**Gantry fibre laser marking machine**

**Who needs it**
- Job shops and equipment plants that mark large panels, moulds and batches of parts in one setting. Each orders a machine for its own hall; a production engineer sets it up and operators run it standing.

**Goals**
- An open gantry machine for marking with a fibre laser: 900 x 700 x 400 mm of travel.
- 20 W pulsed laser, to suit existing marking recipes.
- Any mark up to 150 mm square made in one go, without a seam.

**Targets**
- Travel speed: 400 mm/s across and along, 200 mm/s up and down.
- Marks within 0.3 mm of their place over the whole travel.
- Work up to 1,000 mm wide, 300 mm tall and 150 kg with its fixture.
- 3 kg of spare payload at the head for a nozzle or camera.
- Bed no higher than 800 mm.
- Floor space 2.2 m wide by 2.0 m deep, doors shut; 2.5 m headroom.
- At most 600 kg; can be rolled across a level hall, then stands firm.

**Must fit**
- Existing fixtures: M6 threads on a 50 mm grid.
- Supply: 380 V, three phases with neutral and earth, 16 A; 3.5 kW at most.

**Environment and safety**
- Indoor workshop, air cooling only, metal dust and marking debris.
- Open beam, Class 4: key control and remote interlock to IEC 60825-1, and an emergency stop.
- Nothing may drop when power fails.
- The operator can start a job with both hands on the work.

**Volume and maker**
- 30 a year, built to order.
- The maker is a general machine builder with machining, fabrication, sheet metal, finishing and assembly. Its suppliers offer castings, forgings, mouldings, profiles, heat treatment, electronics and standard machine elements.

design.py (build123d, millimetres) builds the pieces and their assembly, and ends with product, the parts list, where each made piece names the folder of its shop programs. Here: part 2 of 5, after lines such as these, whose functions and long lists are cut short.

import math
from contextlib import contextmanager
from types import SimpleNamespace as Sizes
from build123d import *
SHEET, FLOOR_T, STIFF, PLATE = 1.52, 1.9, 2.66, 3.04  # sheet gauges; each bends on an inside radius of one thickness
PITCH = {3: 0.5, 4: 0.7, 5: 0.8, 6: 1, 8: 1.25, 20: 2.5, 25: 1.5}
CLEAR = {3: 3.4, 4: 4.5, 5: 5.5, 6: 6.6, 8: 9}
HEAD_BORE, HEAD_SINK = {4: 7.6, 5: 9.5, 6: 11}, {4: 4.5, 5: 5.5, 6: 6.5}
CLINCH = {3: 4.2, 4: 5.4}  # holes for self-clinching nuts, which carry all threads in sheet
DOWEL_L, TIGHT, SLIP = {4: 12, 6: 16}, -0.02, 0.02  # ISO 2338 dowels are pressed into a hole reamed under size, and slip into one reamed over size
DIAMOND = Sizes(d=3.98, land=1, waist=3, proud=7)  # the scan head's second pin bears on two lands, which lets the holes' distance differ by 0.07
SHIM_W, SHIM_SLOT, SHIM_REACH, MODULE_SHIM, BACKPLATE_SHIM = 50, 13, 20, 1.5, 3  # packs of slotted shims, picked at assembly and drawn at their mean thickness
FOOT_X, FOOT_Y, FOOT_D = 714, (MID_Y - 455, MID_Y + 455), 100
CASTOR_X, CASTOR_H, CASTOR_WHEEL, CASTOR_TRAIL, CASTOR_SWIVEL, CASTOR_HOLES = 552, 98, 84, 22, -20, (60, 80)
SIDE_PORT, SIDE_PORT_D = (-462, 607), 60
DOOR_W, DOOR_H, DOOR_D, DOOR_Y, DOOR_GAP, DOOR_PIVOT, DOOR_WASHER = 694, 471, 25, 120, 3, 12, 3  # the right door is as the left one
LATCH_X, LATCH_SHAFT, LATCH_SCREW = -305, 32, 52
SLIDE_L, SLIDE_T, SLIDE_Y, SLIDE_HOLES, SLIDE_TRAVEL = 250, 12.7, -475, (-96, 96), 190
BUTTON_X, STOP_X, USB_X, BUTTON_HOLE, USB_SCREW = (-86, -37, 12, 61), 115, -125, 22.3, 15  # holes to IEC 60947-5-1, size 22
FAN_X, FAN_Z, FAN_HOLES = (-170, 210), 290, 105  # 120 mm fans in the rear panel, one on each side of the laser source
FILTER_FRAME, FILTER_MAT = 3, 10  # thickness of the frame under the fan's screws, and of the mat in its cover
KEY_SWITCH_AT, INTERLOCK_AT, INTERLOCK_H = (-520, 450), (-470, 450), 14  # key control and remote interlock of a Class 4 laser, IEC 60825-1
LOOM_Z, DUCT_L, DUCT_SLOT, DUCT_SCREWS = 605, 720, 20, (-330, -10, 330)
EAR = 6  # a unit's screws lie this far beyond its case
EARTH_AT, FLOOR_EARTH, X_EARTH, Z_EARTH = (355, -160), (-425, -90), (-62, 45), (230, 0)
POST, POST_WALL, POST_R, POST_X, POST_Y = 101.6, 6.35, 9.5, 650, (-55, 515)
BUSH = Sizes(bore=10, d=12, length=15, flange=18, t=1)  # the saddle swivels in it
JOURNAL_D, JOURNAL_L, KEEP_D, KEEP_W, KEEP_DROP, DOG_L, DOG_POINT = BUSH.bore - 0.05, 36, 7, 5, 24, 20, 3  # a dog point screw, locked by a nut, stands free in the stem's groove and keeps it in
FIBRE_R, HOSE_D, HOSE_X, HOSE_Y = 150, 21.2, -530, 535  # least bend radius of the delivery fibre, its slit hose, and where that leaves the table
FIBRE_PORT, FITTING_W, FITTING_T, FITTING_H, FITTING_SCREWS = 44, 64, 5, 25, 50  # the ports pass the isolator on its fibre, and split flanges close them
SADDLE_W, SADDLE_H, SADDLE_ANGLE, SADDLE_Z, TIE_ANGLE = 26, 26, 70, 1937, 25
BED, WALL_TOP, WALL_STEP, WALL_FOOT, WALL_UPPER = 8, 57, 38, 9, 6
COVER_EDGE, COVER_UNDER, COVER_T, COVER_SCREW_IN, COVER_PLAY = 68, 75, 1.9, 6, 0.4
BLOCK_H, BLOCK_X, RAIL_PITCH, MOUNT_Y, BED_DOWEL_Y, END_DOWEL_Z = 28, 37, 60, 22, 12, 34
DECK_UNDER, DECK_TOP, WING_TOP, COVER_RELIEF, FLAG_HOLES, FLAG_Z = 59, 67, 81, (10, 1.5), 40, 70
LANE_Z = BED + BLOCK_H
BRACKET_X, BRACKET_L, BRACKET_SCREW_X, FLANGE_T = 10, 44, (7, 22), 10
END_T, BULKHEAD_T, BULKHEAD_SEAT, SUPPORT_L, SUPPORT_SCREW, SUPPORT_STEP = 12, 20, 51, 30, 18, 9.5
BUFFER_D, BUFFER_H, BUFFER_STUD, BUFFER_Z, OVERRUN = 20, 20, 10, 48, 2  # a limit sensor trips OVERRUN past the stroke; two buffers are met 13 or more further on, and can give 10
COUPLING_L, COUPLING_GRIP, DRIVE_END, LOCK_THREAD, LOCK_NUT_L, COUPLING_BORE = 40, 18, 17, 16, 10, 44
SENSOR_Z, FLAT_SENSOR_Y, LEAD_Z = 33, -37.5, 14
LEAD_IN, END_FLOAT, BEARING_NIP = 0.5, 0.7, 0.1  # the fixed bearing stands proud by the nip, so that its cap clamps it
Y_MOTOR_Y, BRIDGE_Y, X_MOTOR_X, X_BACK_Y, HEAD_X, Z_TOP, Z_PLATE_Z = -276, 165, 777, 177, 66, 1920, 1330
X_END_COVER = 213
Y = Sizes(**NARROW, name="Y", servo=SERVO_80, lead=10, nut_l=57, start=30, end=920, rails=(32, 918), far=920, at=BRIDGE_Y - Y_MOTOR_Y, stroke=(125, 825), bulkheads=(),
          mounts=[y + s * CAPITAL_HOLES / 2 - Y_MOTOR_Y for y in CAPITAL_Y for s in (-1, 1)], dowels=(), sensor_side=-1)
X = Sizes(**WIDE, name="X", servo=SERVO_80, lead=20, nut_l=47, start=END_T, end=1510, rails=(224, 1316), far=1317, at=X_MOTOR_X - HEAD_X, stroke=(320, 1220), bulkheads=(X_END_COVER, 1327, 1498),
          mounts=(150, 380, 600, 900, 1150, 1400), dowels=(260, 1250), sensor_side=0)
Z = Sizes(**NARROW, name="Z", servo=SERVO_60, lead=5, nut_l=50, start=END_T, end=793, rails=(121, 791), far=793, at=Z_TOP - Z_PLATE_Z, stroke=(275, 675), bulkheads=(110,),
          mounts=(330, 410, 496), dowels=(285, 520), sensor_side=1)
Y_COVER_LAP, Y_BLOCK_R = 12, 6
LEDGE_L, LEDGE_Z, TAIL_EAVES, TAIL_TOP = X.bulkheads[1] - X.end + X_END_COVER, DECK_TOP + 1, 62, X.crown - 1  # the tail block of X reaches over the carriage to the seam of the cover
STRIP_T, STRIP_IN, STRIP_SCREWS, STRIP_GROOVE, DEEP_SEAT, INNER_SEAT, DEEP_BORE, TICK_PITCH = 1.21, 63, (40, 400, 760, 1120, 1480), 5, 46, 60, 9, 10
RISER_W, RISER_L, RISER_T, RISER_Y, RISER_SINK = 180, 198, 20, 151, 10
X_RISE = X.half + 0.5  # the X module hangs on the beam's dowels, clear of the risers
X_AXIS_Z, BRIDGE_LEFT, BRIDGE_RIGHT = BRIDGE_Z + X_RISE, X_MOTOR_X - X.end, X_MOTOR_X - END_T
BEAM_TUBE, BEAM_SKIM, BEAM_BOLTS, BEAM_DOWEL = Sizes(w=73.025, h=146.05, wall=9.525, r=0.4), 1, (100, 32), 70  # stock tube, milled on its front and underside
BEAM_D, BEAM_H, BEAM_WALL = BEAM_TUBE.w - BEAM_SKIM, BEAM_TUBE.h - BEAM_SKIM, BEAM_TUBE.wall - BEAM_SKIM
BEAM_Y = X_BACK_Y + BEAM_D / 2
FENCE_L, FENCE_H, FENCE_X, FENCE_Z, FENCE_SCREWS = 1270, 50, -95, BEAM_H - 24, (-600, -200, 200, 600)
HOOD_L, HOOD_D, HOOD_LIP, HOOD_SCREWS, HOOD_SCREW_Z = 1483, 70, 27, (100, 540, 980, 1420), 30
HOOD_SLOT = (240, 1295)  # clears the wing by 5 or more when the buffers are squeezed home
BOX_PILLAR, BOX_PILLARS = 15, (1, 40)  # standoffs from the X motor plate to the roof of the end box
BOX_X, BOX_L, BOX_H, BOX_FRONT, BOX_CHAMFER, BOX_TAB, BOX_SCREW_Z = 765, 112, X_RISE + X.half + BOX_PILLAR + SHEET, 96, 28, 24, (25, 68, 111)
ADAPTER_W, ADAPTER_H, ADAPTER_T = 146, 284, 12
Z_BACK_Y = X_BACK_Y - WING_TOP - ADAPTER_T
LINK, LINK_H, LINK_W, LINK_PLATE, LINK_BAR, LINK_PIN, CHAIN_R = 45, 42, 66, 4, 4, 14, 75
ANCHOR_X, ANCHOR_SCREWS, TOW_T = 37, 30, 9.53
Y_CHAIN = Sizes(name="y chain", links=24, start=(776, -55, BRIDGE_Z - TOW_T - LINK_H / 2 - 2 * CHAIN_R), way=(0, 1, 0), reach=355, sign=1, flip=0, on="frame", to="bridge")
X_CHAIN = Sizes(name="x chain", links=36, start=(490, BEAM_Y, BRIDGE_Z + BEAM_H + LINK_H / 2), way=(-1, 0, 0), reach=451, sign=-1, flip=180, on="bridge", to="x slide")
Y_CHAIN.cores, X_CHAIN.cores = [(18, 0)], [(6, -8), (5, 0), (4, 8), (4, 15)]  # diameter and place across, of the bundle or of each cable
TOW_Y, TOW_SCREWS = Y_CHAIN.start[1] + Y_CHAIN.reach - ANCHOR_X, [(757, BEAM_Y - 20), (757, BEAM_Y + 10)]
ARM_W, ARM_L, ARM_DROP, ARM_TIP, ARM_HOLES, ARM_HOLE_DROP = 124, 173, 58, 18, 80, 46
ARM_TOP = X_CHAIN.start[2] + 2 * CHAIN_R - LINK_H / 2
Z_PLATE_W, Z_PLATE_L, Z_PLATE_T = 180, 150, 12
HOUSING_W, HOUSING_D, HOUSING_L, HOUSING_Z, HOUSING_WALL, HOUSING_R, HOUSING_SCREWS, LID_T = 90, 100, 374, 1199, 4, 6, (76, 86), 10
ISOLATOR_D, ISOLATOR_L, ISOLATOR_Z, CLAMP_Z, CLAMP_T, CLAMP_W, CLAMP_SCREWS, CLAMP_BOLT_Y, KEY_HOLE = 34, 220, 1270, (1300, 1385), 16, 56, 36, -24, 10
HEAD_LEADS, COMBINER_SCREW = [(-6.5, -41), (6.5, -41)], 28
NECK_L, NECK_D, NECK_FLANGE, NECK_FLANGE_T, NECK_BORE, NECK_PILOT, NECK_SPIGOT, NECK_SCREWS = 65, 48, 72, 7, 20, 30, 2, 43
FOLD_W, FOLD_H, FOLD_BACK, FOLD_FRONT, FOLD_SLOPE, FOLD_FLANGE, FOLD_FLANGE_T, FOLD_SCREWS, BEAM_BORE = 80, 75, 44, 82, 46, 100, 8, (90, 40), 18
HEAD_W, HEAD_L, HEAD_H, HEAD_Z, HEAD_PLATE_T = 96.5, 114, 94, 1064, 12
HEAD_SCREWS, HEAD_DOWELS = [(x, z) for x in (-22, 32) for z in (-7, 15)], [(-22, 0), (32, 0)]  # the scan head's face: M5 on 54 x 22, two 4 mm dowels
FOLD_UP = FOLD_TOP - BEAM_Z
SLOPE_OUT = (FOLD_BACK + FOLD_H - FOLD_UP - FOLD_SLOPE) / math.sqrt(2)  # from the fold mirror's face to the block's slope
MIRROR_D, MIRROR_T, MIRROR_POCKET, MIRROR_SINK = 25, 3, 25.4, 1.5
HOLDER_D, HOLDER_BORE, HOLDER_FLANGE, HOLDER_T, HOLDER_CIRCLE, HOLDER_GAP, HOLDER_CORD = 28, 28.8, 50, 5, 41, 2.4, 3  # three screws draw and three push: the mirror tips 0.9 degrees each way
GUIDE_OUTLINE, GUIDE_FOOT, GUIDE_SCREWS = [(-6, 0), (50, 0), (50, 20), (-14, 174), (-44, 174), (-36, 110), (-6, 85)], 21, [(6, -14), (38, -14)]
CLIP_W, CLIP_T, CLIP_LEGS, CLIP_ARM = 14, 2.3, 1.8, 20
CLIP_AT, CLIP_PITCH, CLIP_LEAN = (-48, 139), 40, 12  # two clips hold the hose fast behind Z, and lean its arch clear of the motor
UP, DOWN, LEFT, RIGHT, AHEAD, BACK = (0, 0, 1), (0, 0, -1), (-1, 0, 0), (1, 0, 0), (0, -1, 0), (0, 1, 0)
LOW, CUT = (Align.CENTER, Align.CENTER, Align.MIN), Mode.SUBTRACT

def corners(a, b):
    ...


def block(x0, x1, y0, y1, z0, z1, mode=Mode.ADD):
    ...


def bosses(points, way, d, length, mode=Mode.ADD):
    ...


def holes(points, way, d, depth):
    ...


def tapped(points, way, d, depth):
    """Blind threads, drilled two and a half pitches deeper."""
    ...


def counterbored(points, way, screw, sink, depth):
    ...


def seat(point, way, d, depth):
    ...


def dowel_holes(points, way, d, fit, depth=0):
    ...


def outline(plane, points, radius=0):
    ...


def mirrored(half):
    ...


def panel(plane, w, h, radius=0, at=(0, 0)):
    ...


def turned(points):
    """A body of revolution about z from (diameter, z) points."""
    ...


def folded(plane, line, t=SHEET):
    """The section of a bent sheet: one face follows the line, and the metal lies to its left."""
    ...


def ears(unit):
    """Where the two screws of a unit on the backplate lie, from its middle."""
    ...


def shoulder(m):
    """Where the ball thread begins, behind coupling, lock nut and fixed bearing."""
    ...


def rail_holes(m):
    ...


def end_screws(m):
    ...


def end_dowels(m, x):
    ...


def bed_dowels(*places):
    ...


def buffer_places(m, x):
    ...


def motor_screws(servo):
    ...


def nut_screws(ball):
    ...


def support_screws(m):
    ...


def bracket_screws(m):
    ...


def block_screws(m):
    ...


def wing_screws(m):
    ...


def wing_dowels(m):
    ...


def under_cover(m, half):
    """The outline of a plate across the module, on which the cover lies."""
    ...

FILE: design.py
def cover(m, length, screws):
    with BuildPart() as lid:
        extrude(folded(Plane.YZ, mirrored([(-m.cover, COVER_EDGE), (-m.crown, COVER_UNDER)]), COVER_T), length)
        holes([(x, s * m.cover_screw, COVER_UNDER) for x in screws for s in (-1, 1)], UP, CLEAR[3], COVER_T)
    return lid.part


SEAM = 0.5
Y_COVER_L, X_COVER_L, Z_COVER_L = Y.end + END_T - Y.start + Y_COVER_LAP, X.end - 2 * (X_END_COVER + SEAM), Z.end + END_T
COVER_SCREWS = {"Y cover": (COVER_SCREW_IN, Y_COVER_L - COVER_SCREW_IN), "X cover": (COVER_SCREW_IN - SEAM, X_COVER_L + SEAM - COVER_SCREW_IN),
                "X end cover": (COVER_SCREW_IN, X_END_COVER - COVER_SCREW_IN), "Z cover": (COVER_SCREW_IN, Z.bulkheads[0] - COVER_SCREW_IN, Z_COVER_L - COVER_SCREW_IN)}


def make_y_cover():
    return cover(Y, Y_COVER_L, COVER_SCREWS["Y cover"])


def make_x_cover():
    return cover(X, X_COVER_L, COVER_SCREWS["X cover"])


def make_x_end_cover():
    return cover(X, X_END_COVER, COVER_SCREWS["X end cover"])


def make_z_cover():
    return cover(Z, Z_COVER_L, COVER_SCREWS["Z cover"])


def motor_face(m):
    """The servo's pilot and threads, and the screws and dowels that hold it in line with the ball screw."""
    seat((0, 0, m.axis), RIGHT, m.servo.pilot, 4)
    holes([(0, 0, m.axis)], RIGHT, COUPLING_BORE, m.start)
    holes([(0, *p) for p in end_screws(m)], RIGHT, CLEAR[4], m.start)
    dowel_holes(end_dowels(m, m.start), LEFT, 4, SLIP)
    tapped([(0, y, m.axis + z) for y, z in motor_screws(m.servo)], RIGHT, m.servo.screw, END_T)


def make_y_motor_block():
    height = COVER_UNDER + COVER_T
    with BuildPart() as mount:
        block(0, Y.start - Y_COVER_LAP, -Y.half, Y.half, 0, height)
        extrude(outline(Plane.YZ, under_cover(Y, Y.half)), Y.start)
        edges = mount.edges().filter_by(Axis.X).group_by(Axis.Z)
        fillet(edges[0] + edges[-1], Y_BLOCK_R)
        motor_face(Y)
        holes([(0, *p) for p in end_screws(Y)], RIGHT, HEAD_BORE[4], HEAD_SINK[4])
        tapped([(Y.start - COVER_SCREW_IN, s * Y.cover_screw, COVER_UNDER) for s in (-1, 1)], DOWN, 3, 7)
        tapped(buffer_places(Y, Y.start), LEFT, 6, BUFFER_STUD + 2)
    return mount.part


def x_motor_outline():
    return [(y, z or X.axis - X.servo.square / 2) for y, z in under_cover(X, X.half)]


def make_x_motor_plate():
    with BuildPart() as plate:
        extrude(outline(Plane.YZ, x_motor_outline()), END_T)
        motor_face(X)
        tapped([(COVER_SCREW_IN, s * X.cover_screw, COVER_UNDER) for s in (-1, 1)], DOWN, 3, 7)
        holes([(0, -X.rail_y, LEAD_Z)], RIGHT, 9, END_T)
        holes([(0, *X_EARTH)], RIGHT, 4, END_T)
        tapped([(END_T / 2, -X.half, z) for z in BOX_PILLARS], BACK, 4, 10)
    return plate.part


def make_z_motor_plate():
    with BuildPart() as plate:
        extrude(outline(Plane.YZ, under_cover(Z, Z.half)), END_T)
        motor_face(Z)
        tapped([(COVER_SCREW_IN, s * Z.cover_screw, COVER_UNDER) for s in (-1, 1)], DOWN, 3, 7)
    return plate.part


def make_end_plate():
    with BuildPart() as plate:
        extrude(outline(Plane.YZ, under_cover(Y, Y.half)), END_T)
        seat((0, 0, Y.axis), RIGHT, Y.ball.loose[1], Y.ball.loose[2] + END_FLOAT)  # bearing 6000, H7
        holes([(0, 0, Y.axis)], RIGHT, Y.ball.loose[1] - 4, END_T)
        holes([(0, *p) for p in end_screws(Y)], RIGHT, CLEAR[4], END_T)
        dowel_holes(end_dowels(Y, 0), RIGHT, 4, SLIP)
        holes(buffer_places(Y, 0), RIGHT, 6, END_T)
        tapped([(COVER_SCREW_IN, s * Y.cover_screw, COVER_UNDER) for s in (-1, 1)], DOWN, 3, 7)
    return plate.part


def bulkhead_outline(m):
    return [(y, max(z, BED)) for y, z in under_cover(m, m.rail_y + m.rail.w / 2 - 0.5)]


def bulkhead(m, bore):
    with BuildPart() as plate:
        extrude(outline(Plane.YZ, bulkhead_outline(m)), BULKHEAD_T / 2, both=True)
        seat((-BULKHEAD_T / 2, 0, m.axis), RIGHT, bore, BULKHEAD_T)
        counterbored([(0, s * (m.tunnel - 6), COVER_UNDER) for s in (-1, 1)], DOWN, 5, COVER_UNDER - BULKHEAD_SEAT, COVER_UNDER)
        tapped([(*p, COVER_UNDER) for p in corners(2 * COVER_SCREW_IN, 2 * m.cover_screw)], DOWN, 3, 7)
        holes(buffer_places(m, -BULKHEAD_T / 2), RIGHT, 6, BULKHEAD_T)
        dowel_holes(bed_dowels(0), UP, 6, SLIP)
    return plate.part


def make_x_bulkhead():
    with BuildPart() as plate:
        add(bulkhead(X, X.ball.d + 6))
        holes([(-BULKHEAD_T / 2, FLAT_SENSOR_Y, LEAD_Z)], RIGHT, 9, BULKHEAD_T)
    return plate.part


def make_x_tail_block():
    face, half = -BULKHEAD_T / 2, X.rail_y + X.rail.w / 2 - 0.5
    with BuildPart() as tail:
        block(face, -face, -half, half, BED, TAIL_EAVES)
        block(face, -face, -TAIL_TOP, TAIL_TOP, BED, COVER_UNDER)
        block(face - LEDGE_L, face, -TAIL_TOP, TAIL_TOP, LEDGE_Z, COVER_UNDER)
        seat((face, 0, X.axis), RIGHT, X.ball.loose[1], BULKHEAD_T)  # bearing 6002, H7
        counterbored([(0, s * (X.tunnel - 6), COVER_UNDER) for s in (-1, 1)], DOWN, 5, COVER_UNDER - BULKHEAD_SEAT, COVER_UNDER)
        holes([(x - LEDGE_L, y, LEDGE_Z) for x, y in corners(2 * COVER_SCREW_IN, 2 * X.cover_screw)], UP, 3, COVER_UNDER - LEDGE_Z)
        holes(buffer_places(X, face), RIGHT, 6, BULKHEAD_T)
        dowel_holes(bed_dowels(0), UP, 6, SLIP)
    return tail.part


def make_z_bulkhead():
    return bulkhead(Z, Z.ball.d + 6)


def bearing_block(m):
    _, outside, width = m.ball.fixed
    with BuildPart() as support:
        block(BEARING_NIP, SUPPORT_L, 1 - m.tunnel, m.tunnel - 1, BED, WALL_TOP)
        seat((BEARING_NIP, 0, m.axis), RIGHT, outside, width - BEARING_NIP)  # angular contact pair, H7
        holes([(0, 0, m.axis)], RIGHT, outside - 4, SUPPORT_L)
        for s in (-1, 1):
            block(0, SUPPORT_L, s * (m.tunnel - 1 - SUPPORT_STEP), s * m.tunnel, BULKHEAD_SEAT, WALL_TOP, CUT)
        holes([(*p, BED) for p in support_screws(m)], UP, CLEAR[5], WALL_TOP)
        dowel_holes(bed_dowels(SUPPORT_L / 2), UP, 6, SLIP)  # the dowels take the screw's thrust
        tapped([(BEARING_NIP, y, m.axis + z) for y, z in corners(*m.cap_screws)], RIGHT, 3, 7)
    return support.part


def make_bearing_block():
    return bearing_block(Y)


def make_x_bearing_block():
    return bearing_block(X)


def bearing_cap(m):
    with BuildPart() as cap:
        extrude(panel(Plane.YZ, m.cap_screws[0] + 14, m.cap_screws[1] + 10, 3), -PLATE)
        holes([(0, 0, 0)], LEFT, m.ball.fixed[1] - 4, PLATE)
        holes([(0, *p) for p in corners(*m.cap_screws)], LEFT, CLEAR[3], PLATE)
    return cap.part


def make_bearing_cap():
    return bearing_cap(Y)


def make_x_bearing_cap():
    return bearing_cap(X)


def nut_bracket(m):
    with BuildPart() as bracket:
        block(0, BRACKET_L, 1 - m.tunnel, m.tunnel - 1, m.axis - m.ball.flat / 2, DECK_UNDER)
        seat((BRACKET_L, 0, m.axis), LEFT, m.ball.nut, BRACKET_L)  # ball nut, H7 on g6
        tapped([(BRACKET_L, y, m.axis + z) for y, z in nut_screws(m.ball)], LEFT, 5, 12)
        tapped([(*p, DECK_UNDER) for p in bracket_screws(m)], DOWN, 5, 10)
    return bracket.part


def make_nut_bracket():
    return nut_bracket(Y)


def make_x_nut_bracket():
    return nut_bracket(X)


def carriage(m):
    """Two lanes on the guide blocks, a tunnel over the screw, and wings that reach round the cover."""
    inner, outer = m.wing
    side = m.half - WALL_FOOT - 1
    half = [(m.tunnel, DECK_UNDER), (m.tunnel, LANE_Z), (side, LANE_Z), (side, DECK_UNDER), (outer, DECK_UNDER), (outer, WING_TOP), (inner, WING_TOP), (inner, DECK_TOP)]
    with BuildPart() as saddle:
        extrude(outline(Plane.YZ, mirrored(half)), max(m.lane_l, m.wing_l) / 2, both=True)
        holes([(*p, LANE_Z) for p in block_screws(m)], UP, CLEAR[m.rail.screw], WING_TOP)
        holes([(BRACKET_X + x, y, DECK_UNDER) for x, y in bracket_screws(m)], UP, CLEAR[5], WING_TOP)
        tapped([(*p, WING_TOP) for p in wing_screws(m)], DOWN, 6, 13)
        dowel_holes([(*p, WING_TOP) for p in wing_dowels(m)], DOWN, 6, TIGHT)
    return saddle.part


def make_carriage():
    width, depth = COVER_RELIEF
    with BuildPart() as saddle:
        add(carriage(Y))
        for s in (-1, 1):
            block(s * Y.lane_l / 2, s * Y.wing_l, -Y.half, Y.half, LANE_Z, DECK_UNDER, CUT)  # the buffers reach under the deck
            block(-Y.wing_l, Y.wing_l, s * (Y.wing[0] - width), s * Y.wing[0], DECK_TOP - depth, DECK_TOP, CUT)  # room for the sag of the cover
            tapped([(x * FLAG_HOLES / 2, s * Y.wing[1], FLAG_Z) for x in (-1, 1)], (0, -s, 0), 3, 6)  # for a sensor flag
    return saddle.part


def make_x_carriage():
    with BuildPart() as saddle:
        add(carriage(X))
        for s in (-1, 1):
            block(s * X.wing_l / 2, s * X.lane_l, -X.half, X.half, DECK_TOP, WING_TOP, CUT)  # short wings stay clear of the ends of the hood's slot
        holes([(x, y, DEEP_SEAT if abs(y) > X.rail_y else INNER_SEAT) for x, y in block_screws(X)], UP, DEEP_BORE, WING_TOP)
        block(-X.lane_l, X.lane_l, STRIP_IN - 1, X.half, DECK_UNDER - STRIP_GROOVE, DECK_UNDER, CUT)  # the scale strip runs in this groove
    return saddle.part


def tick_places():
    return range(X.stroke[0] - 50, X.stroke[1] + 51, TICK_PITCH)


def make_scale_strip():
    with BuildPart() as strip:
        block(X.start, X.end, STRIP_IN, X.half, 0, STRIP_T)
        holes([(x, X.half - WALL_UPPER / 2, 0) for x in STRIP_SCREWS], UP, CLEAR[3], SHEET)
        with Locations(*[(x, STRIP_IN + 10, STRIP_T) for x in tick_places()]):
            Box(0.2, 5, 0.6, mode=CUT)
    return strip.part


# ================================================================ bridge
def make_riser():
    with BuildPart() as riser:
        extrude(panel(Plane.XY, RISER_W, RISER_L, 2), RISER_T)
        counterbored([(y, x + BRIDGE_Y - RISER_Y, RISER_T) for x, y in wing_screws(Y)], DOWN, 6, RISER_SINK, RISER_T)
        dowel_holes([(y, x + BRIDGE_Y - RISER_Y, 0) for x, y in wing_dowels(Y)], UP, 6, SLIP, RISER_T)
        dowel_holes([(s * BEAM_DOWEL, BEAM_Y - RISER_Y, RISER_T) for s in (-1, 1)], DOWN, 6, TIGHT)
        holes([(x, y + BEAM_Y - RISER_Y, 0) for x, y in corners(*BEAM_BOLTS)], UP, 8, RISER_T)
    return riser.part


def make_bridge_beam():
    bolts = [(s * POST_X + x, y) for s in (-1, 1) for x, y in corners(*BEAM_BOLTS)]
    front, wall = -BEAM_D / 2, BEAM_TUBE.wall
    with BuildPart() as beam:
        block(BRIDGE_LEFT, BRIDGE_RIGHT, front, -front, 0, BEAM_H)
        block(BRIDGE_LEFT, BRIDGE_RIGHT, front + BEAM_WALL, -front - wall, BEAM_WALL, BEAM_H - wall, CUT)
        holes([(*p, 0) for p in bolts], UP, CLEAR[8], wall)
        holes([(*p, BEAM_H) for p in bolts], DOWN, 16, wall)  # ways for screw and driver
        dowel_holes([(s * POST_X + x * BEAM_DOWEL, 0, 0) for s in (-1, 1) for x in (-1, 1)], UP, 6, SLIP)
        holes([(X_MOTOR_X - x, front, X_RISE + s * MOUNT_Y) for x in X.mounts for s in (-1, 1)], BACK, 6, wall)
        dowel_holes([(X_MOTOR_X - x, front, X_RISE) for x in X.dowels], BACK, 6, TIGHT)
        holes([(FENCE_X + x, -front, FENCE_Z) for x in FENCE_SCREWS] + [(BOX_X - BOX_TAB / 2, -front, z) for z in BOX_SCREW_Z], AHEAD, 4, wall)
        holes([(X_CHAIN.start[0] + ANCHOR_X, s * ANCHOR_SCREWS / 2, BEAM_H) for s in (-1, 1)], DOWN, 4, wall)
        holes([(x, y - BEAM_Y, 0) for x, y in TOW_SCREWS], UP, 4, wall)
    return beam.part


def make_bridge_end_cap():
    top = X_RISE - BEAM_H
    with BuildPart() as cap:
        extrude(outline(Plane.YZ, [(X.half, -BEAM_D), (X.half, COVER_UNDER + COVER_T), (top, COVER_UNDER + COVER_T), (-X.half, WALL_TOP), (-X.half, 0), (top - 10, 0), (top - 10, -BEAM_D)], 2), PLATE)
        holes([(0, *p) for p in end_screws(X)], RIGHT, CLEAR[4], PLATE)
    return cap.part


def make_hood():
    top, face = -X.half - SHEET, COVER_UNDER + COVER_T
    with BuildPart() as hood:
        extrude(folded(Plane.YZ.offset(X.end), [(top + HOOD_LIP, face), (top, face), (top, face - HOOD_D)]), -HOOD_L)
        block(*HOOD_SLOT, -X.wing[1] - 1, 0, WALL_TOP, WING_TOP, CUT)
        holes([(x, top, HOOD_SCREW_Z) for x in HOOD_SCREWS], BACK, CLEAR[3], SHEET)
    return hood.part


def make_chain_fence():
    with BuildPart() as fence:
        extrude(panel(Plane.XZ, FENCE_L, FENCE_H, 4, (0, 15)), -SHEET)
        holes([(x, 0, 0) for x in FENCE_SCREWS], BACK, CLEAR[4], SHEET)
    return fence.part


BOX_D = X_BACK_Y + BEAM_D + SHEET - BOX_FRONT
BOX_LINE = [(BOX_D, 0), (BOX_D, BOX_H), (BOX_CHAMFER, BOX_H), (0, BOX_H - BOX_CHAMFER), (0, 0)]


def make_end_box():
    with BuildPart() as box:
        extrude(folded(Plane.YZ, BOX_LINE), BOX_L - SHEET)
        block(-BOX_TAB, 0, BOX_D - SHEET, BOX_D, 0, BEAM_H)
        holes([(-BOX_TAB / 2, BOX_D, z) for z in BOX_SCREW_Z], AHEAD, CLEAR[4], SHEET)
        holes([(END_T / 2, X_BACK_Y - z - BOX_FRONT, BOX_H) for z in BOX_PILLARS], DOWN, CLEAR[5], SHEET)
    return box.part


def make_end_box_side():
    with BuildPart() as side:
        extrude(outline(Plane.YZ, BOX_LINE, 2 * SHEET), SHEET)
    return side.part


def make_tow_plate():  # carries the moving end of the Y chain
    x, half = Y_CHAIN.start[0], LINK_W / 2
    with BuildPart() as plate:
        extrude(outline(Plane.XY, [(-half, -78), (-4, -78), (-4, -10), (half, -10), (half, 20), (-half, 20)], 3), -TOW_T)
        holes([(a - x, b - TOW_Y, 0) for a, b in TOW_SCREWS], DOWN, CLEAR[4], TOW_T)
        holes([(s * ANCHOR_SCREWS / 2, 0, 0) for s in (-1, 1)], DOWN, 4, TOW_T)
    return plate.part


def make_chain_arm():  # carries the moving end of the X chain; its top is z = 0
    half, relief = ARM_W / 2, 2 * PLATE + 1
    with BuildPart() as arm:
        extrude(folded(Plane.XZ.offset(-relief), [(half, -ARM_DROP), (half, 0), (-half, 0), (-half, -ARM_DROP)], PLATE), relief - ARM_L)
        extrude(outline(Plane.YZ, [(20, -ARM_DROP), (ARM_L, -ARM_TIP), (ARM_L, -ARM_DROP)]), half, both=True, mode=CUT)
        extrude(folded(Plane.YZ, [(20, 0), (0, 0), (0, -ARM_DROP)], PLATE), half - relief, both=True)
        holes([(s * ARM_HOLES / 2, 0, -ARM_HOLE_DROP) for s in (-1, 1)], BACK, CLEAR[5], PLATE)
        holes([(X_CHAIN.start[0] - X_CHAIN.reach + ANCHOR_X - HEAD_X, BEAM_Y - Z_BACK_Y - ADAPTER_T + s * ANCHOR_SCREWS / 2, 0) for s in (-1, 1)], DOWN, CLINCH[4], PLATE)
        holes([(x, ARM_L + y, 0) for x, y in GUIDE_SCREWS], DOWN, CLINCH[4], PLATE)
    return arm.part


def make_z_adapter():  # its back is z = 0, with the X screw's height at y = 0
    with BuildPart() as plate:
        extrude(panel(Plane.XY, ADAPTER_W, ADAPTER_H, 2, (0, ADAPTER_H / 2 - X.half)), ADAPTER_T)
        counterbored([(*p, ADAPTER_T) for p in wing_screws(X)], DOWN, 6, HEAD_SINK[6], ADAPTER_T)
        dowel_holes([(*p, 0) for p in wing_dowels(X)], UP, 6, SLIP, ADAPTER_T)
        dowel_holes([(0, Z_TOP - x - X_AXIS_Z, 0) for x in Z.dowels], UP, 6, TIGHT, ADAPTER_T)
        holes([(s * MOUNT_Y, Z_TOP - x - X_AXIS_Z, 0) for x in Z.mounts for s in (-1, 1)], UP, 6, ADAPTER_T)
        holes([(s * ARM_HOLES / 2, ARM_TOP - ARM_HOLE_DROP - X_AXIS_Z, 0) for s in (-1, 1)], UP, 5, ADAPTER_T)
    return plate.part


GUIDE_CLIPS = [Plane(origin=(CLIP_AT[0], 0, CLIP_AT[1]), x_dir=LEFT, z_dir=BACK).location * Rot(0, 0, -CLIP_LEAN) * Pos(-CLIP_ARM, s * CLIP_PITCH / 2) for s in (-1, 1)]


def make_hose_guide():  # stands on the tip of the chain arm, and carries the clips of the hose on its back
    height = max(z for _, z in GUIDE_OUTLINE)
    with BuildPart() as guide:
        extrude(folded(Plane.YZ, [(-GUIDE_FOOT, 0), (0, 0), (0, height)], PLATE), ARM_W / 2, both=True)
        extrude(outline(Plane.XZ, GUIDE_OUTLINE), GUIDE_FOOT, mode=Mode.INTERSECT)
        fillet(guide.edges().filter_by(Axis.Y).filter_by_position(Axis.Z, GUIDE_FOOT, height + 1), 6)
        holes([clip.position for clip in GUIDE_CLIPS], AHEAD, CLEAR[5], PLATE)
        holes([(*p, 0) for p in GUIDE_SCREWS], UP, CLEAR[4], PLATE)
    return guide.part


# ================================================================ optics
def make_z_plate():
    with BuildPart() as plate:
        extrude(panel(Plane.XY, Z_PLATE_W, Z_PLATE_L, 2), Z_PLATE_T)
        counterbored([(y, x, Z_PLATE_T) for x, y in wing_screws(Z)], DOWN, 6, HEAD_SINK[6], Z_PLATE_T)
        dowel_holes([(y, x, 0) for x, y in wing_dowels(Z)], UP, 6, SLIP)
        counterbored([(s * CLAMP_SCREWS / 2, z - Z_PLATE_Z, 0) for z in CLAMP_Z for s in (-1, 1)], UP, 5, HEAD_SINK[5], Z_PLATE_T)
    return plate.part


def housing_room():
    a, b, boss = HOUSING_W / 2 - HOUSING_WALL, HOUSING_D / 2 - HOUSING_WALL, 13
    return mirrored([(a - boss, -b), (a, boss - b), (a, b - boss), (a - boss, b)])


def make_optical_housing():
    with BuildPart() as housing:
        extrude(panel(Plane.XY, HOUSING_W, HOUSING_D, HOUSING_R), HOUSING_L)
        extrude(outline(Plane.XY, housing_room()), HOUSING_L, mode=CUT)
        tapped([(*p, 0) for p in corners(*HOUSING_SCREWS)], UP, 4, 12)
        tapped([(*p, HOUSING_L) for p in corners(*HOUSING_SCREWS)], DOWN, 4, 12)
        holes([(s * CLAMP_SCREWS / 2, HOUSING_D / 2, z - HOUSING_Z) for z in CLAMP_Z for s in (-1, 1)], AHEAD, CLEAR[5], HOUSING_WALL)
        holes([(HOUSING_W / 2, CLAMP_BOLT_Y, z - HOUSING_Z) for z in CLAMP_Z], LEFT, KEY_HOLE, HOUSING_WALL)  # ways to the bolts that clamp the isolator
    return housing.part


def make_housing_top():
    with BuildPart() as lid:
        extrude(panel(Plane.XY, HOUSING_W + 2, HOUSING_D + 2, HOUSING_R), LID_T)
        counterbored([(*p, LID_T) for p in corners(*HOUSING_SCREWS)], DOWN, 4, HEAD_SINK[4], LID_T)
        holes([(0, 0, 0)], UP, FIBRE_PORT, LID_T)
        holes([(*p, 0) for p in corners(FITTING_SCREWS, FITTING_SCREWS)], UP, 4, LID_T)
    return lid.part


def make_housing_bottom():
    with BuildPart() as lid:
        extrude(panel(Plane.XY, HOUSING_W + 2, HOUSING_D + 2, HOUSING_R), LID_T)
        counterbored([(*p, 0) for p in corners(*HOUSING_SCREWS)], UP, 4, HEAD_SINK[4], LID_T)
        seat((0, 0, 0), UP, NECK_PILOT, LID_T)
        holes([(*p, 0) for p in corners(NECK_SCREWS, NECK_SCREWS)] + [(s * COMBINER_SCREW, 0, 0) for s in (-1, 1)], UP, 4, LID_T)
        holes([(*p, 0) for p in HEAD_LEADS], UP, 9, LID_T)
    return lid.part


CLAMP_BACK, CLAMP_NOSE, CLAMP_SLIT = HOUSING_D / 2 - HOUSING_WALL, 31, 3.6


def clamp_outline():
    return mirrored([(22, -CLAMP_NOSE), (22, 10), (CLAMP_W / 2, CLAMP_BACK - 6), (CLAMP_W / 2, CLAMP_BACK)])


def make_isolator_clamp():
    with BuildPart() as clamp:
        extrude(outline(Plane.XY, clamp_outline()), CLAMP_T / 2, both=True)
        seat((0, 0, CLAMP_T / 2), DOWN, ISOLATOR_D, CLAMP_T)
        block(-CLAMP_SLIT / 2, CLAMP_SLIT / 2, -CLAMP_NOSE, 0, -CLAMP_T, CLAMP_T, CUT)
        holes([(0, CLAMP_BOLT_Y, 0)], RIGHT, CLEAR[4], CLAMP_W)
        holes([(0, CLAMP_BOLT_Y, 0)], LEFT, 4, CLAMP_W)
        tapped([(s * CLAMP_SCREWS / 2, CLAMP_BACK, 0) for s in (-1, 1)], AHEAD, 5, 12)
    return clamp.part


SPIGOT_D = NECK_PILOT - 0.04

def make_neck():
    end = [(NECK_BORE, -NECK_SPIGOT), (SPIGOT_D - 2 * LEAD_IN, -NECK_SPIGOT), (SPIGOT_D, LEAD_IN - NECK_SPIGOT), (SPIGOT_D, 0), (NECK_FLANGE, 0), (NECK_FLANGE, NECK_FLANGE_T), (NECK_D, NECK_FLANGE_T)]
    with BuildPart() as neck:
        turned(end + [(d, NECK_L - z) for d, z in reversed(end)])
        holes([(*p, 0) for p in corners(NECK_SCREWS, NECK_SCREWS)], UP, CLEAR[4], NECK_L)
    return neck.part


SLOPE = Plane(origin=Vector(0, 1, -1).normalized() * SLOPE_OUT, x_dir=RIGHT, z_dir=(0, 1, -1))


def holder_screws(first):
    return [tuple(p.position)[:2] for p in PolarLocations(HOLDER_CIRCLE / 2, 3, first).local_locations]


DRAW_SCREWS, PUSH_SCREWS = holder_screws(90), holder_screws(120)


def fold_outline():
    low = FOLD_UP - FOLD_H
    return [(-FOLD_FRONT, low), (FOLD_BACK - FOLD_SLOPE, low), (FOLD_BACK, low + FOLD_SLOPE), (FOLD_BACK, FOLD_UP), (-FOLD_FRONT, FOLD_UP)]


def make_fold_block():  # the beam turns at its origin
    top, low = FOLD_UP, FOLD_UP - FOLD_H
    with BuildPart() as fold:
        extrude(outline(Plane.YZ, fold_outline()), FOLD_W / 2, both=True)
        block(-FOLD_FLANGE / 2, FOLD_FLANGE / 2, -FOLD_FRONT, FOLD_FLANGE_T - FOLD_FRONT, low, top)
        holes([(x, -FOLD_FRONT, z) for x, z in corners(*FOLD_SCREWS)], BACK, CLEAR[4], FOLD_FLANGE_T)
        holes([(0, 0, 0)], UP, BEAM_BORE, top)
        holes([(0, 0, 0)], AHEAD, BEAM_BORE - 2, FOLD_FRONT)
        seat((0, 0, top), DOWN, NECK_PILOT, NECK_SPIGOT + 1)
        tapped([(*p, top) for p in corners(NECK_SCREWS, NECK_SCREWS)], DOWN, 4, 11)
        seat(SLOPE.origin, -SLOPE.z_dir, HOLDER_BORE, SLOPE_OUT + 8)
        tapped([SLOPE.from_local_coords(p) for p in DRAW_SCREWS], -SLOPE.z_dir, 3, 10)
    return fold.part


HOLDER_L = SLOPE_OUT + HOLDER_GAP - MIRROR_T + MIRROR_SINK


def make_mirror_holder():
    with BuildPart() as holder:
        turned([(0, HOLDER_T), (HOLDER_FLANGE, HOLDER_T), (HOLDER_FLANGE, 0), (HOLDER_D, 0), (HOLDER_D, LEAD_IN - HOLDER_L), (HOLDER_D - 2 * LEAD_IN, -HOLDER_L), (0, -HOLDER_L)])
        holes([(0, 0, -HOLDER_L)], UP, MIRROR_POCKET, MIRROR_SINK)
        holes([(*p, 0) for p in DRAW_SCREWS], UP, CLEAR[3], HOLDER_T)
        holes([(*p, 0) for p in PUSH_SCREWS], UP, 3, HOLDER_T)
    return holder.part


def make_head_plate():  # the beam passes along z, toward the scan head
    with BuildPart() as plate:
        extrude(panel(Plane.XY, FOLD_FLANGE, FOLD_H, 2, (0, FOLD_UP - FOLD_H / 2)), HEAD_PLATE_T)
        holes([(0, 0, 0)], UP, 14, HEAD_PLATE_T)
        holes([(*p, 0) for p in corners(*FOLD_SCREWS)], UP, 4, HEAD_PLATE_T)
        counterbored([(*p, 0) for p in HEAD_SCREWS], UP, 5, HEAD_SINK[5], HEAD_PLATE_T)
        dowel_holes([(*p, HEAD_PLATE_T) for p in HEAD_DOWELS], DOWN, 4, TIGHT, 5.6)
    return plate.part


# ================================================================ bought parts
def hexagon(z, across, height, mode=Mode.ADD):
    r = across / math.sqrt(3)
    extrude(outline(Plane.XY.offset(z), [(r * math.cos(k * math.pi / 3), r * math.sin(k * math.pi / 3)) for k in range(6)]), height, mode=mode)


def shank(d, length, top=0):
    return [(0, -length), (d - PITCH[d], -length), (d, PITCH[d] / 2 - length), (d, top)]


def cap_screw(d, length):  # ISO 4762
    head, key = {3: (5.5, 2.5), 4: (7, 3), 5: (8.5, 4), 6: (10, 5), 8: (13, 6)}[d]
    with BuildPart() as screw:
        turned(shank(d, length) + [(head, 0), (head, 0.9 * d), (head - 0.2 * d, d), (0, d)])
        hexagon(d, key, -0.55 * d, CUT)
    return screw.part


def button_screw(d, length):  # ISO 7380
    head, key = 1.9 * d, {3: 2, 4: 2.5}[d]
    with BuildPart() as screw:
        turned(shank(d, length) + [(head, 0), (head, 0.09 * d), (0.78 * head, 0.36 * d), (0.45 * head, 0.55 * d), (0, 0.55 * d)])
        hexagon(0.55 * d, key, -0.35 * d, CUT)
    return screw.part


def make_countersunk_screw():  # ISO 10642 M6 x 16
    with BuildPart() as screw:
        turned(shank(6, 16, -3.72) + [(13.44, 0), (0, 0)])
        hexagon(0, 4, -2.5, CUT)
    return screw.part


def make_set_screw():  # ISO 4026 M3 x 8
    with BuildPart() as screw:
        turned(shank(3, 8) + [(0, 0)])
        hexagon(0, 1.5, -2, CUT)
    return screw.part


def make_dog_screw():  # ISO 4028 M6 x 20
    with BuildPart() as screw:
        turned(shank(6, DOG_L - DOG_POINT) + [(0, 0)])
        bosses([(0, 0, 0)], DOWN, 4, DOG_L)
        hexagon(0, 3, -3, CUT)
    return screw.part


def dowel(d):  # ISO 2338
    with BuildPart() as body:
        Cylinder(d / 2, DOWEL_L[d], align=LOW)
        chamfer(body.edges().filter_by(GeomType.CIRCLE), d / 10)
    return body.part


def make_diamond_pin():  # a round shank, and a head whose lands look along y
    neck, r = DOWEL_L[4] - DIAMOND.proud, DIAMOND.d / 2
    rise = math.sqrt(r ** 2 - (DIAMOND.land / 2) ** 2)
    with BuildPart() as body:
        with BuildSketch(Plane.XY.offset(neck)):
            Polygon(*mirrored([(DIAMOND.land / 2, -rise), (DIAMOND.waist / 2, 0), (DIAMOND.land / 2, rise)]), align=None)
            Rectangle(DIAMOND.land, 2 * DIAMOND.d)
            Circle(r, mode=Mode.INTERSECT)
        extrude(amount=DIAMOND.proud)
        bosses([(0, 0, 0)], UP, 4, neck)
        add(dowel(4), mode=Mode.INTERSECT)
    return body.part


def shim(thickness):  # the screw is the z axis
    with BuildPart() as pack:
        extrude(panel(Plane.XY, SHIM_W, SHIM_W, 3, (SHIM_W / 2 - SHIM_REACH, 0)), thickness)
        holes([(0, 0, 0)], UP, SHIM_SLOT, thickness)
        block(-SHIM_REACH, 0, -SHIM_SLOT / 2, SHIM_SLOT / 2, 0, thickness, CUT)
    return pack.part


def make_swivel_bush():
    tight, low = BUSH.d + 0.04, BUSH.t - BUSH.length
    with BuildPart() as bush:
        turned([(BUSH.bore, low), (tight - 1, low), (tight, low + 0.8), (tight, 0), (BUSH.flange, 0), (BUSH.flange, BUSH.t), (BUSH.bore, BUSH.t)])
    return bush.part


def make_holder_seal():
    with BuildPart() as seal:
        Torus((HOLDER_D + HOLDER_CORD) / 2, HOLDER_CORD / 2)
    return seal.part


def make_door_pivot():  # shoulder screw ISO 7379 8 x 10, M6
    with BuildPart() as screw:
        turned(shank(6, 11) + [(8, 0), (8, 10), (13, 10), (13, 15.5), (0, 15.5)])
        hexagon(15.5, 4, -3.3, CUT)
    return screw.part


def ring(bore, outside, width):
    with BuildPart() as body:
        turned([(bore, 0), (outside, 0), (outside, width), (bore, width)])
    return body.part


def nut(d, across, height):
    with BuildPart() as body:
        hexagon(0, across, height)
        holes([(0, 0, 0)], UP, d, height)
    return body.part


def make_nyloc_nut():  # ISO 7040 M5
    with BuildPart() as body:
        hexagon(0, 8, 4.7)
        turned([(0, 4.7), (7.5, 4.7), (6.4, 6.2), (0, 6.2)])
        holes([(0, 0, 0)], UP, 5, 6.2)
    return body.part


def clinch_nut(d, outside, height):
    with BuildPart() as body:
        turned([(d, -0.9), (CLINCH[d], -0.9), (CLINCH[d], 0), (outside, 0), (outside, height), (d, height)])
    return body.part


CLIP_EYE = (CLIP_ARM, 0, HOSE_D / 2 + CLIP_T)


def make_hose_clip():  # P-clip with its rubber liner; its screw is the z axis
    with BuildPart() as clip:
        mouth = Vector(CLIP_EYE) - (0, CLIP_W / 2, 0)
        block(-CLIP_W / 2, CLIP_ARM, -CLIP_W / 2, CLIP_W / 2, 0, CLIP_LEGS)
        bosses([mouth], BACK, HOSE_D + 2 * CLIP_T, CLIP_W)
        holes([mouth], BACK, HOSE_D, CLIP_W)
        holes([(0, 0, 0)], UP, 5.3, CLIP_LEGS)
    return clip.part


def make_hose_fitting():  # one half of a split flange, whose ribs lie in the corrugations of the hose
    with BuildPart() as half:
        extrude(panel(Plane.XY, FITTING_W, FITTING_W, 6), FITTING_T)
        turned([(0, 0), (33, 0), (33, FITTING_H - 4), (29, FITTING_H), (0, FITTING_H)])
        holes([(0, 0, 0)], UP, HOSE_D, FITTING_H)
        holes([(*p, 0) for p in corners(FITTING_SCREWS, FITTING_SCREWS)], UP, CLEAR[4], FITTING_T)
        split(bisect_by=Plane.YZ)
    return half.part


def make_hose_tie():  # round trough and hose, whose middle is the x axis
    w, middle = SADDLE_W + 2 * SHEET, (0, (HOSE_D - SADDLE_H) / 2)
    with BuildPart() as tie:
        extrude(panel(Plane.YZ, w + 2.6, SADDLE_H + 2.6, 1.3, middle), 2.4, both=True)
        extrude(panel(Plane.YZ, 5.6, 8, 1, (w / 2 + 2.8, 0)), 4, both=True)
        extrude(panel(Plane.YZ, w, SADDLE_H, at=middle), 4, both=True, mode=CUT)
    return tie.part


def cable_clamp(chain):  # the rubber strain relief between the bars of an end bracket
    with BuildPart() as clamp:
        Box(14, LINK_W - 4 * LINK_PLATE - 1, LINK_H - 2 * LINK_BAR)
        for d, y in chain.cores:
            holes([(-7, -y, 0)], RIGHT, d, 14)
    return clamp.part


def inner_ring(bore, outside, width):
    return ring(bore, bore + 0.32 * (outside - bore), width)


def outer_ring(bore, outside, width):
    """With its seals, which lie 0.3 below the faces."""
    lip, land = bore + 0.32 * (outside - bore) + 0.1, outside - 0.3 * (outside - bore)
    with BuildPart() as body:
        turned([(lip, 0.3), (land, 0.3), (land, 0), (outside, 0), (outside, width), (land, width), (land, width - 0.3), (lip, width - 0.3)])
    return body.part


def circlip(ball):  # DIN 471
    with BuildPart() as clip:
        add(ring(ball.groove, ball.groove + 4, 1))
        block(0, ball.groove, -1, 1, 0, 1, CUT)
    return clip.part


def rail_section(rail, play):
    w, n, h = rail.w / 2 + play, rail.w / 2 - 2 + play, rail.h
    return outline(Plane.YZ, mirrored([(w, -play), (w, h * 0.45), (n, h * 0.58), (n, h * 0.68), (w, h * 0.8), (w, h + play)]))


def guide_rail(m):
    with BuildPart() as rail:
        extrude(rail_section(m.rail, 0), m.rails[1] - m.rails[0])
        tops = [(x - m.rails[0], 0, m.rail.h) for x in rail_holes(m)]
        holes(tops, DOWN, m.rail.hole, m.rail.h)
        holes(tops, DOWN, m.rail.head, m.rail.sink)
    return rail.part


def guide_block(rail):
    with BuildPart() as runner:
        block(-rail.steel_l / 2, rail.steel_l / 2, -rail.block_w / 2, rail.block_w / 2, rail.gap, BLOCK_H)
        block(-rail.block_l / 2, rail.block_l / 2, 0.5 - rail.block_w / 2, rail.block_w / 2 - 0.5, rail.gap, BLOCK_H - 1.2)
        extrude(rail_section(rail, 0.1), rail.block_l, both=True, mode=CUT)
        holes([(*p, BLOCK_H) for p in corners(rail.holes, rail.holes)], DOWN, rail.screw, rail.deep)
    return runner.part


def ball_screw(m):  # the thread is plain, at its major diameter; z = 0 is the fixed bearing's shoulder
    b, length = m.ball, m.far - shoulder(m)
    journal, clip = b.fixed[2] + LOCK_THREAD, length + b.loose[2]
    with BuildPart() as screw:
        turned([(0, -journal - DRIVE_END), (b.drive - 1, -journal - DRIVE_END), (b.drive, 0.5 - journal - DRIVE_END), (b.drive, -journal), (b.fixed[0], -journal), (b.fixed[0], 0), (b.d, 0), (b.d, length),
                (b.loose[0], length), (b.loose[0], clip), (b.groove, clip), (b.groove, clip + 1.1), (b.loose[0], clip + 1.1), (b.loose[0], clip + 2.5), (b.loose[0] - 1, clip + 3), (0, clip + 3)])
    return screw.part


def ball_nut(m):  # the flange seats on z = 0
    b = m.ball
    with BuildPart() as body:
        Cylinder(b.flange / 2, FLANGE_T, align=LOW)
        Box(b.flange, b.flat, FLANGE_T, align=LOW, mode=Mode.INTERSECT)
        holes([(*p, 0) for p in nut_screws(b)], UP, CLEAR[5], FLANGE_T)
        bosses([(0, 0, 0)], DOWN, b.nut - 0.02, m.nut_l - FLANGE_T)
        holes([(0, 0, FLANGE_T)], DOWN, b.d, m.nut_l)
    return body.part


def lock_nut(ball):
    with BuildPart() as body:
        turned([(ball.fixed[0], 0), (ball.fixed[0] + 4.5, 0), (ball.fixed[0] + 4.5, 4), (ball.lock, 4), (ball.lock, LOCK_NUT_L + 2), (ball.fixed[0], LOCK_NUT_L + 2)])
        Box(ball.lock, ball.lock - 3, 40, mode=Mode.INTERSECT)
    return body.part


def coupling(m):  # disc coupling with two slit clamp hubs
    d = m.servo.coupling
    with BuildPart() as body:
        turned([(m.servo.shaft, 0), (d, 0), (d, 15), (d - 5, 15), (d - 5, 25), (d, 25), (d, COUPLING_L), (m.ball.drive, COUPLING_L), (m.ball.drive, COUPLING_GRIP + 3), (m.servo.shaft, COUPLING_GRIP + 3)])
        for z in (7, COUPLING_L - 7):
            block(0, d, -0.6, 0.6, z - 7, z + 7, CUT)
            holes([(d / 2 - 5, 4, z)], BACK, 6, d)
            bosses([(d / 2 - 5, -4, z)], BACK, 3, 8)
            bosses([(d / 2 - 5, 4, z)], BACK, 5.5, 3)
    return body.part


MOTOR_PLUGS, PLUG_DROP = ((-12, 40), (12, 14)), 14  # power and encoder: across, and from the motor's rear end


def servo_shell(servo, z, length):
    h, c = servo.square / 2, servo.square * 0.19
    half = [(h - c, -h), (h - c, c * 0.6 - h), (h - c * 0.6, c - h), (h, c - h), (h, h - c), (h - c * 0.6, h - c), (h - c, h - c * 0.6), (h - c, h)]
    extrude(outline(Plane.XY.offset(z), mirrored(half)), -length)


SERVO_CAP = 46


def servo_stator(servo):  # the flange's face is z = 0
    with BuildPart() as stator:
        extrude(panel(Plane.XY, servo.square, servo.square, 5), -servo.flange)
        servo_shell(servo, 0, servo.length - SERVO_CAP)
        bosses([(0, 0, 0)], UP, servo.pilot - 0.03, 3)
        holes([(*p, 0) for p in motor_screws(servo)], DOWN, CLEAR[servo.screw], servo.flange)
        holes([(0, 0, 3)], DOWN, servo.shaft + 0.1, servo.length)
        holes([(0, 0, -10)], DOWN, servo.square / 2 + 1, servo.length)
    return stator.part


def servo_cap(servo):  # the rear shield with encoder, brake and plugs
    with BuildPart() as cap:
        servo_shell(servo, SERVO_CAP - servo.length, SERVO_CAP - 8)
        turned([(0, 8 - servo.length), (servo.square - 6, 8 - servo.length), (servo.square - 6, 2 - servo.length), (servo.square - 10, -servo.length), (0, -servo.length)])
        for x, z in MOTOR_PLUGS:
            block(x - 9, x + 9, -servo.square / 2 - PLUG_DROP, -servo.square / 2, z - servo.length - 6, z - servo.length + 6)
    return cap.part


def servo_rotor(servo):
    back = SERVO_CAP - servo.length + 0.1
    with BuildPart() as rotor:
        turned([(0, back), (servo.square / 2, back), (servo.square / 2, -10.1), (servo.shaft, -10.1), (servo.shaft, servo.shaft_l - 0.5), (servo.shaft - 1, servo.shaft_l), (0, servo.shaft_l)])
    return rotor.part


def make_buffer():
    with BuildPart() as buffer:
        turned(shank(6, BUFFER_STUD) + [(BUFFER_D, 0), (BUFFER_D, BUFFER_H - 2), (BUFFER_D - 4, BUFFER_H), (0, BUFFER_H)])
    return buffer.part


def make_limit_sensor():  # looks along y at the carriage's wing
    with BuildPart() as sensor:
        extrude(panel(Plane.XY, 12, 31, 1, (0, DECK_UNDER - 1 - SENSOR_Z - 15.5)), 10)
        holes([(0, 0, 0)], UP, 3.2, 10)
    return sensor.part


def make_flat_sensor():  # looks up at a guide block
    with BuildPart() as sensor:
        extrude(panel(Plane.XY, 25, 8, 1), 5.5)
        holes([(0, 0, 0)], UP, 3.2, 6)
        holes([(0, 0, 2)], UP, 6, 4)
    return sensor.part


def chain_link(anchor=0):
    """From the pivot at the origin to the next on x. An anchor ends in a tongue with two screw holes: -1 behind its one pivot, 1 ahead of it."""
    half, r, low = LINK_W / 2, LINK_H / 2 - 1, -LINK_H / 2
    eyes = {0: ((0, 0), (LINK, 1)), 1: ((0, 0),), -1: ((0, 1),)}[anchor]
    way = anchor or 1
    with BuildPart() as link:
        for s in (-1, 1):
            for x, inner in eyes:
                y = s * (half - inner * (LINK_PLATE + 0.1))
                with BuildSketch(Plane.XZ.offset(-y)):
                    with Locations((way * LINK / 2, 0)):
                        Rectangle(LINK, LINK_H)
                    with Locations((x - LINK if inner else x + LINK, 0)):
                        Circle(r + 2.5, mode=CUT)
                        Rectangle(24, LINK_H, mode=CUT)
                    with Locations((x, 0)):
                        Rectangle(5, LINK_H, mode=CUT)
                        Circle(r)
                        Circle(LINK_PIN / 2 + 0.1 * inner, mode=CUT)
                extrude(amount=s * LINK_PLATE)
        for z in (low, -low - LINK_BAR):
            block(way * 13, way * (LINK - 13), -half, half, z, z + LINK_BAR)
        if anchor:
            block(way * 13, way * LINK, 9 - half, half - 9, low, low + LINK_BAR)
            holes([(way * ANCHOR_X, s * ANCHOR_SCREWS / 2, low) for s in (-1, 1)], UP, CLEAR[4], LINK_BAR)
    return link.part


def make_chain_pivot():
    with BuildPart() as pin:
        turned([(0, 0.6), (LINK_PIN - 1, 0.6), (LINK_PIN, 0), (LINK_PIN, -2 * LINK_PLATE), (0, -2 * LINK_PLATE)])
    return pin.part


def make_levelling_foot():
    with BuildPart() as foot:
        turned([(0, 8), (FOOT_D, 8), (FOOT_D, 17), (FOOT_D - 8, 21), (36, 33), (20, 33), (20, 140), (0, 140)])
        hexagon(33, 28, 17)
    return foot.part


def make_castor_fork():
    axle, cheek = CASTOR_WHEEL / 2 - CASTOR_H, Plane.XZ.rotated((0, 0, CASTOR_SWIVEL))
    with BuildPart() as fork:
        extrude(panel(Plane.XY, 85, 100, 8), -4)
        holes([(*p, 0) for p in corners(*CASTOR_HOLES)], DOWN, CLEAR[8], 4)
        bosses([(0, 0, -4)], DOWN, 68, 8)
        for s in (-1, 1):
            extrude(outline(cheek.offset(s * 22), [(-24, -11), (24, -11), (CASTOR_TRAIL + 12, axle - 10), (CASTOR_TRAIL - 12, axle - 10)], 3), 1.5, both=True)
        bosses([cheek.from_local_coords((CASTOR_TRAIL, axle, -27))], cheek.z_dir, 12, 54)
    return fork.part


def make_castor_wheel():
    half = [(12.2, 20), (24, 20), (26, 13), (CASTOR_WHEEL - 22, 13), (CASTOR_WHEEL - 18, 19), (CASTOR_WHEEL - 6, 19), (CASTOR_WHEEL, 14)]
    with BuildPart() as wheel:
        turned(half + [(d, -z) for d, z in reversed(half)])
    return wheel.part


def grommet(hole, flange, wall):  # its bead snaps behind the wall
    neck, bead = hole - 0.3, -wall - 0.1
    with BuildPart() as body:
        turned([(hole - 5, bead - 4), (hole - 1, bead - 4), (hole + 1.4, bead - 0.6), (hole + 1.4, bead), (neck, bead), (neck, 0), (flange, 0), (flange - 3, 2.5), (hole - 3, 2.5), (hole - 5, 1.5)])
    return body.part


def make_side_port():
    with BuildPart() as port:
        add(grommet(SIDE_PORT_D, SIDE_PORT_D + 10, SHEET))
        Cylinder(SIDE_PORT_D / 2, 2, align=LOW)
        holes([(0, -16, 0)], UP, 20, 3)
    return port.part


def make_hole_plug():
    with BuildPart() as cap:
        add(grommet(KEY_HOLE, KEY_HOLE + 4, HOUSING_WALL))
        Cylinder(KEY_HOLE / 2, 2.5, align=LOW)
    return cap.part


def gland(thread, across, mouth, bore):
    with BuildPart() as body:
        turned([(0, -9), (thread, -9), (thread, 5), (across, 5), (across, 20), (across - 4, 24), (0, 24)])
        hexagon(0, across, 5)
        holes([(0, 0, -9)], UP, bore, 33)
        holes([(0, 0, 6)], UP, mouth, 18)
    return body.part


def make_latch_housing():  # swing handle lock; the door's face is z = 0
    with BuildPart() as housing:
        extrude(panel(Plane.XY, 28, 118, 8), -6)
        extrude(panel(Plane.XY, 22, 90, 2), DOOR_D)
        holes([(0, LATCH_SHAFT, -6)], UP, 10.1, DOOR_D + 6)
        holes([(0, s * LATCH_SCREW, 0) for s in (-1, 1)], DOWN, 4, 5.2)
    return housing.part


def make_latch_handle():
    with BuildPart() as handle:
        extrude(panel(Plane.XY.offset(-6.1), 18, 92, 6, (0, -34)), -4)
        bosses([(0, 0, -6.1)], UP, 10, 6.1 + DOOR_D + SHEET)
        block(-3.5, 3.5, -3.5, 3.5, DOOR_D, DOOR_D + SHEET + 2.8)
        holes([(0, 0, DOOR_D + SHEET + 2.8)], DOWN, 4, 10)
    return handle.part


def make_latch_cam():
    with BuildPart() as cam:
        extrude(panel(Plane.XY, 50, 18, 5, (-15, 0)), 3)
        chamfer(cam.edges().group_by(Axis.Z)[0], 1.5)  # the ramp that draws the door to
        block(-3.55, 3.55, -3.55, 3.55, 0, 3, CUT)
    return cam.part


def make_slide_outer():  # ball-bearing drawer slide 35 x 250; its back is z = 0
    with BuildPart() as rail:
        extrude(outline(Plane.YZ, mirrored([(16.3, 1.2), (16.3, 9.8), (11, 9.8), (11, 11), (17.5, 11), (17.5, 0)])), SLIDE_L / 2, both=True)
        holes([(x, 0, 0) for x in SLIDE_HOLES], UP, CLEAR[4], 1.2)
    return rail.part


def make_slide_inner():  # with its ball cage
    with BuildPart() as rail:
        extrude(outline(Plane.YZ, mirrored([(6, 5), (6, 1.3), (16.2, 1.3), (16.2, 9.7), (10.5, 9.7), (10.5, SLIDE_T)])), SLIDE_L / 2, both=True)
        holes([(x, 0, SLIDE_T) for x in SLIDE_HOLES], DOWN, 4, SLIDE_T)
    return rail.part


def make_keyboard():
    with BuildPart() as keyboard:
        extrude(panel(Plane.XY, 440, 135, 6), 14)
        with Locations((0, 0, 14)):
            with GridLocations(19, 19, 22, 6):
                Box(16, 16, 6, align=LOW)
    return keyboard.part


def make_button_bezel():
    with BuildPart() as bezel:
        turned([(0, -14), (22, -14), (22, 0), (29.5, 0), (29.5, 9), (27, 11), (23, 11), (23, 4), (0, 4)])
    return bezel.part


def make_contact_block():  # with the ring nut that draws the operator to the panel
    with BuildPart() as contacts:
        bosses([(0, 0, 0)], DOWN, 29, 16)
        block(-15, 15, -20, 20, -50, -16)
        holes([(0, 0, 0)], DOWN, 22, 14)
    return contacts.part


def make_stop_head():
    with BuildPart() as head:
        turned([(0, -14), (22, -14), (22, 0), (29.5, 0), (29.5, 11), (22, 11), (22, 18), (40, 18), (40, 28), (34, 33), (0, 35)])
    return head.part


def make_isolator_knob():
    with BuildPart() as knob:
        extrude(panel(Plane.XY, 64, 64, 5), 4)
        turned([(0, -14), (22, -14), (22, 4), (44, 4), (42, 14), (0, 14)])
        extrude(panel(Plane.XY.offset(14), 10, 46, 3), 16)
    return knob.part


def make_key_switch():  # with its key in
    with BuildPart() as lock:
        turned([(0, -14), (22, -14), (22, 0), (29.5, 0), (29.5, 11), (22, 11), (22, 22), (0, 22)])
        extrude(panel(Plane.XZ, 20, 26, 5, (0, 34)), 1, both=True)
    return lock.part


def make_interlock_socket():  # M12 x 1, IEC 61076-2-101
    with BuildPart() as socket:
        turned([(0, -9), (18.5, -9), (20, -8.25), (20, 0), (16, 0), (16, INTERLOCK_H), (0, INTERLOCK_H)])
        hexagon(0, 24, 5)
        holes([(0, 0, INTERLOCK_H)], DOWN, 12, 9)
    return socket.part


def make_interlock_plug():
    with BuildPart() as link:
        turned([(0, -8), (11, -8), (12, -7.5), (12, 0), (15, 0), (15, 12), (13, 12), (13, 34), (0, 34)])
    return link.part


def make_usb_socket():
    with BuildPart() as socket:
        extrude(panel(Plane.XY, 12, 38, 5), -8)
        block(-6, 6, -10, 10, -30, 0)
        block(-2.6, 2.6, -6.3, 6.3, -9, 0, CUT)
        holes([(0, s * USB_SCREW, 0) for s in (-1, 1)], DOWN, 3, 8)
    return socket.part


def make_fan():
    with BuildPart() as fan:
        extrude(panel(Plane.XY, 120, 120, 6), 25)
        holes([(0, 0, 0)], UP, 116, 25)
        holes([(*p, 0) for p in corners(FAN_HOLES, FAN_HOLES)], UP, CLEAR[4], 25)
        bosses([(0, 0, 0)], UP, 42, 23)
        with PolarLocations(39, 4):
            Box(40, 4, 3, align=LOW)
        with Locations((0, 0, 14)):
            with PolarLocations(35, 7):
                Box(40, 26, 1.5, rotation=(35, 0, 0))
    return fan.part


def make_filter_frame():  # lies on the rear panel at z = 0
    with BuildPart() as holder:
        extrude(panel(Plane.XY, 120, 120, 6), -FILTER_FRAME)
        holes([(0, 0, 0)], DOWN, 112, FILTER_FRAME)
        holes([(*p, 0) for p in corners(FAN_HOLES, FAN_HOLES)], DOWN, CLEAR[4], FILTER_FRAME)
    return holder.part


def make_filter_mat():  # in its snap-on cover, which reaches over the heads of the fan's screws
    with BuildPart() as mat:
        extrude(panel(Plane.XY, 120, 120, 6), -FILTER_MAT)
        holes([(*p, 0) for p in corners(FAN_HOLES, FAN_HOLES)], DOWN, HEAD_BORE[4], HEAD_SINK[4])
        with Locations((0, 0, -FILTER_MAT)):
            with GridLocations(1, 12, 1, 8):
                Box(100, 6, 4, mode=CUT)
    return mat.part


def cased_unit(unit, slots=0):
    """A bought box with two mounting ears; its leads enter at the ends."""
    with BuildPart() as case:
        Box(unit.w, unit.h, unit.d, align=LOW)
        chamfer(case.edges().group_by(Axis.Z)[-1], 1.5)
        with Locations(*ears(unit)):
            Box(16, 2 * EAR, 2, align=LOW)
        holes([(*p, 0) for p in ears(unit)], UP, CLEAR[4], 2)
        if slots:
            with Locations((0, 0, unit.d)):
                with GridLocations(1, 12, 1, slots):
                    Box(unit.w * 0.6, 5, 4, mode=CUT)
    return case.part


def make_wiring_duct():
    with BuildPart() as duct:
        Box(DUCT_L, 40, 50, align=LOW)
        block(-DUCT_L, DUCT_L, -18, 18, 2, 50, CUT)
        with Locations((0, 0, 8)):
            with GridLocations(DUCT_SLOT, 1, DUCT_L // DUCT_SLOT - 1, 1):
                Box(10, 40, 42, align=LOW, mode=CUT)
        holes([(x, 0, 0) for x in DUCT_SCREWS], UP, CLEAR[4], 2)
    return duct.part
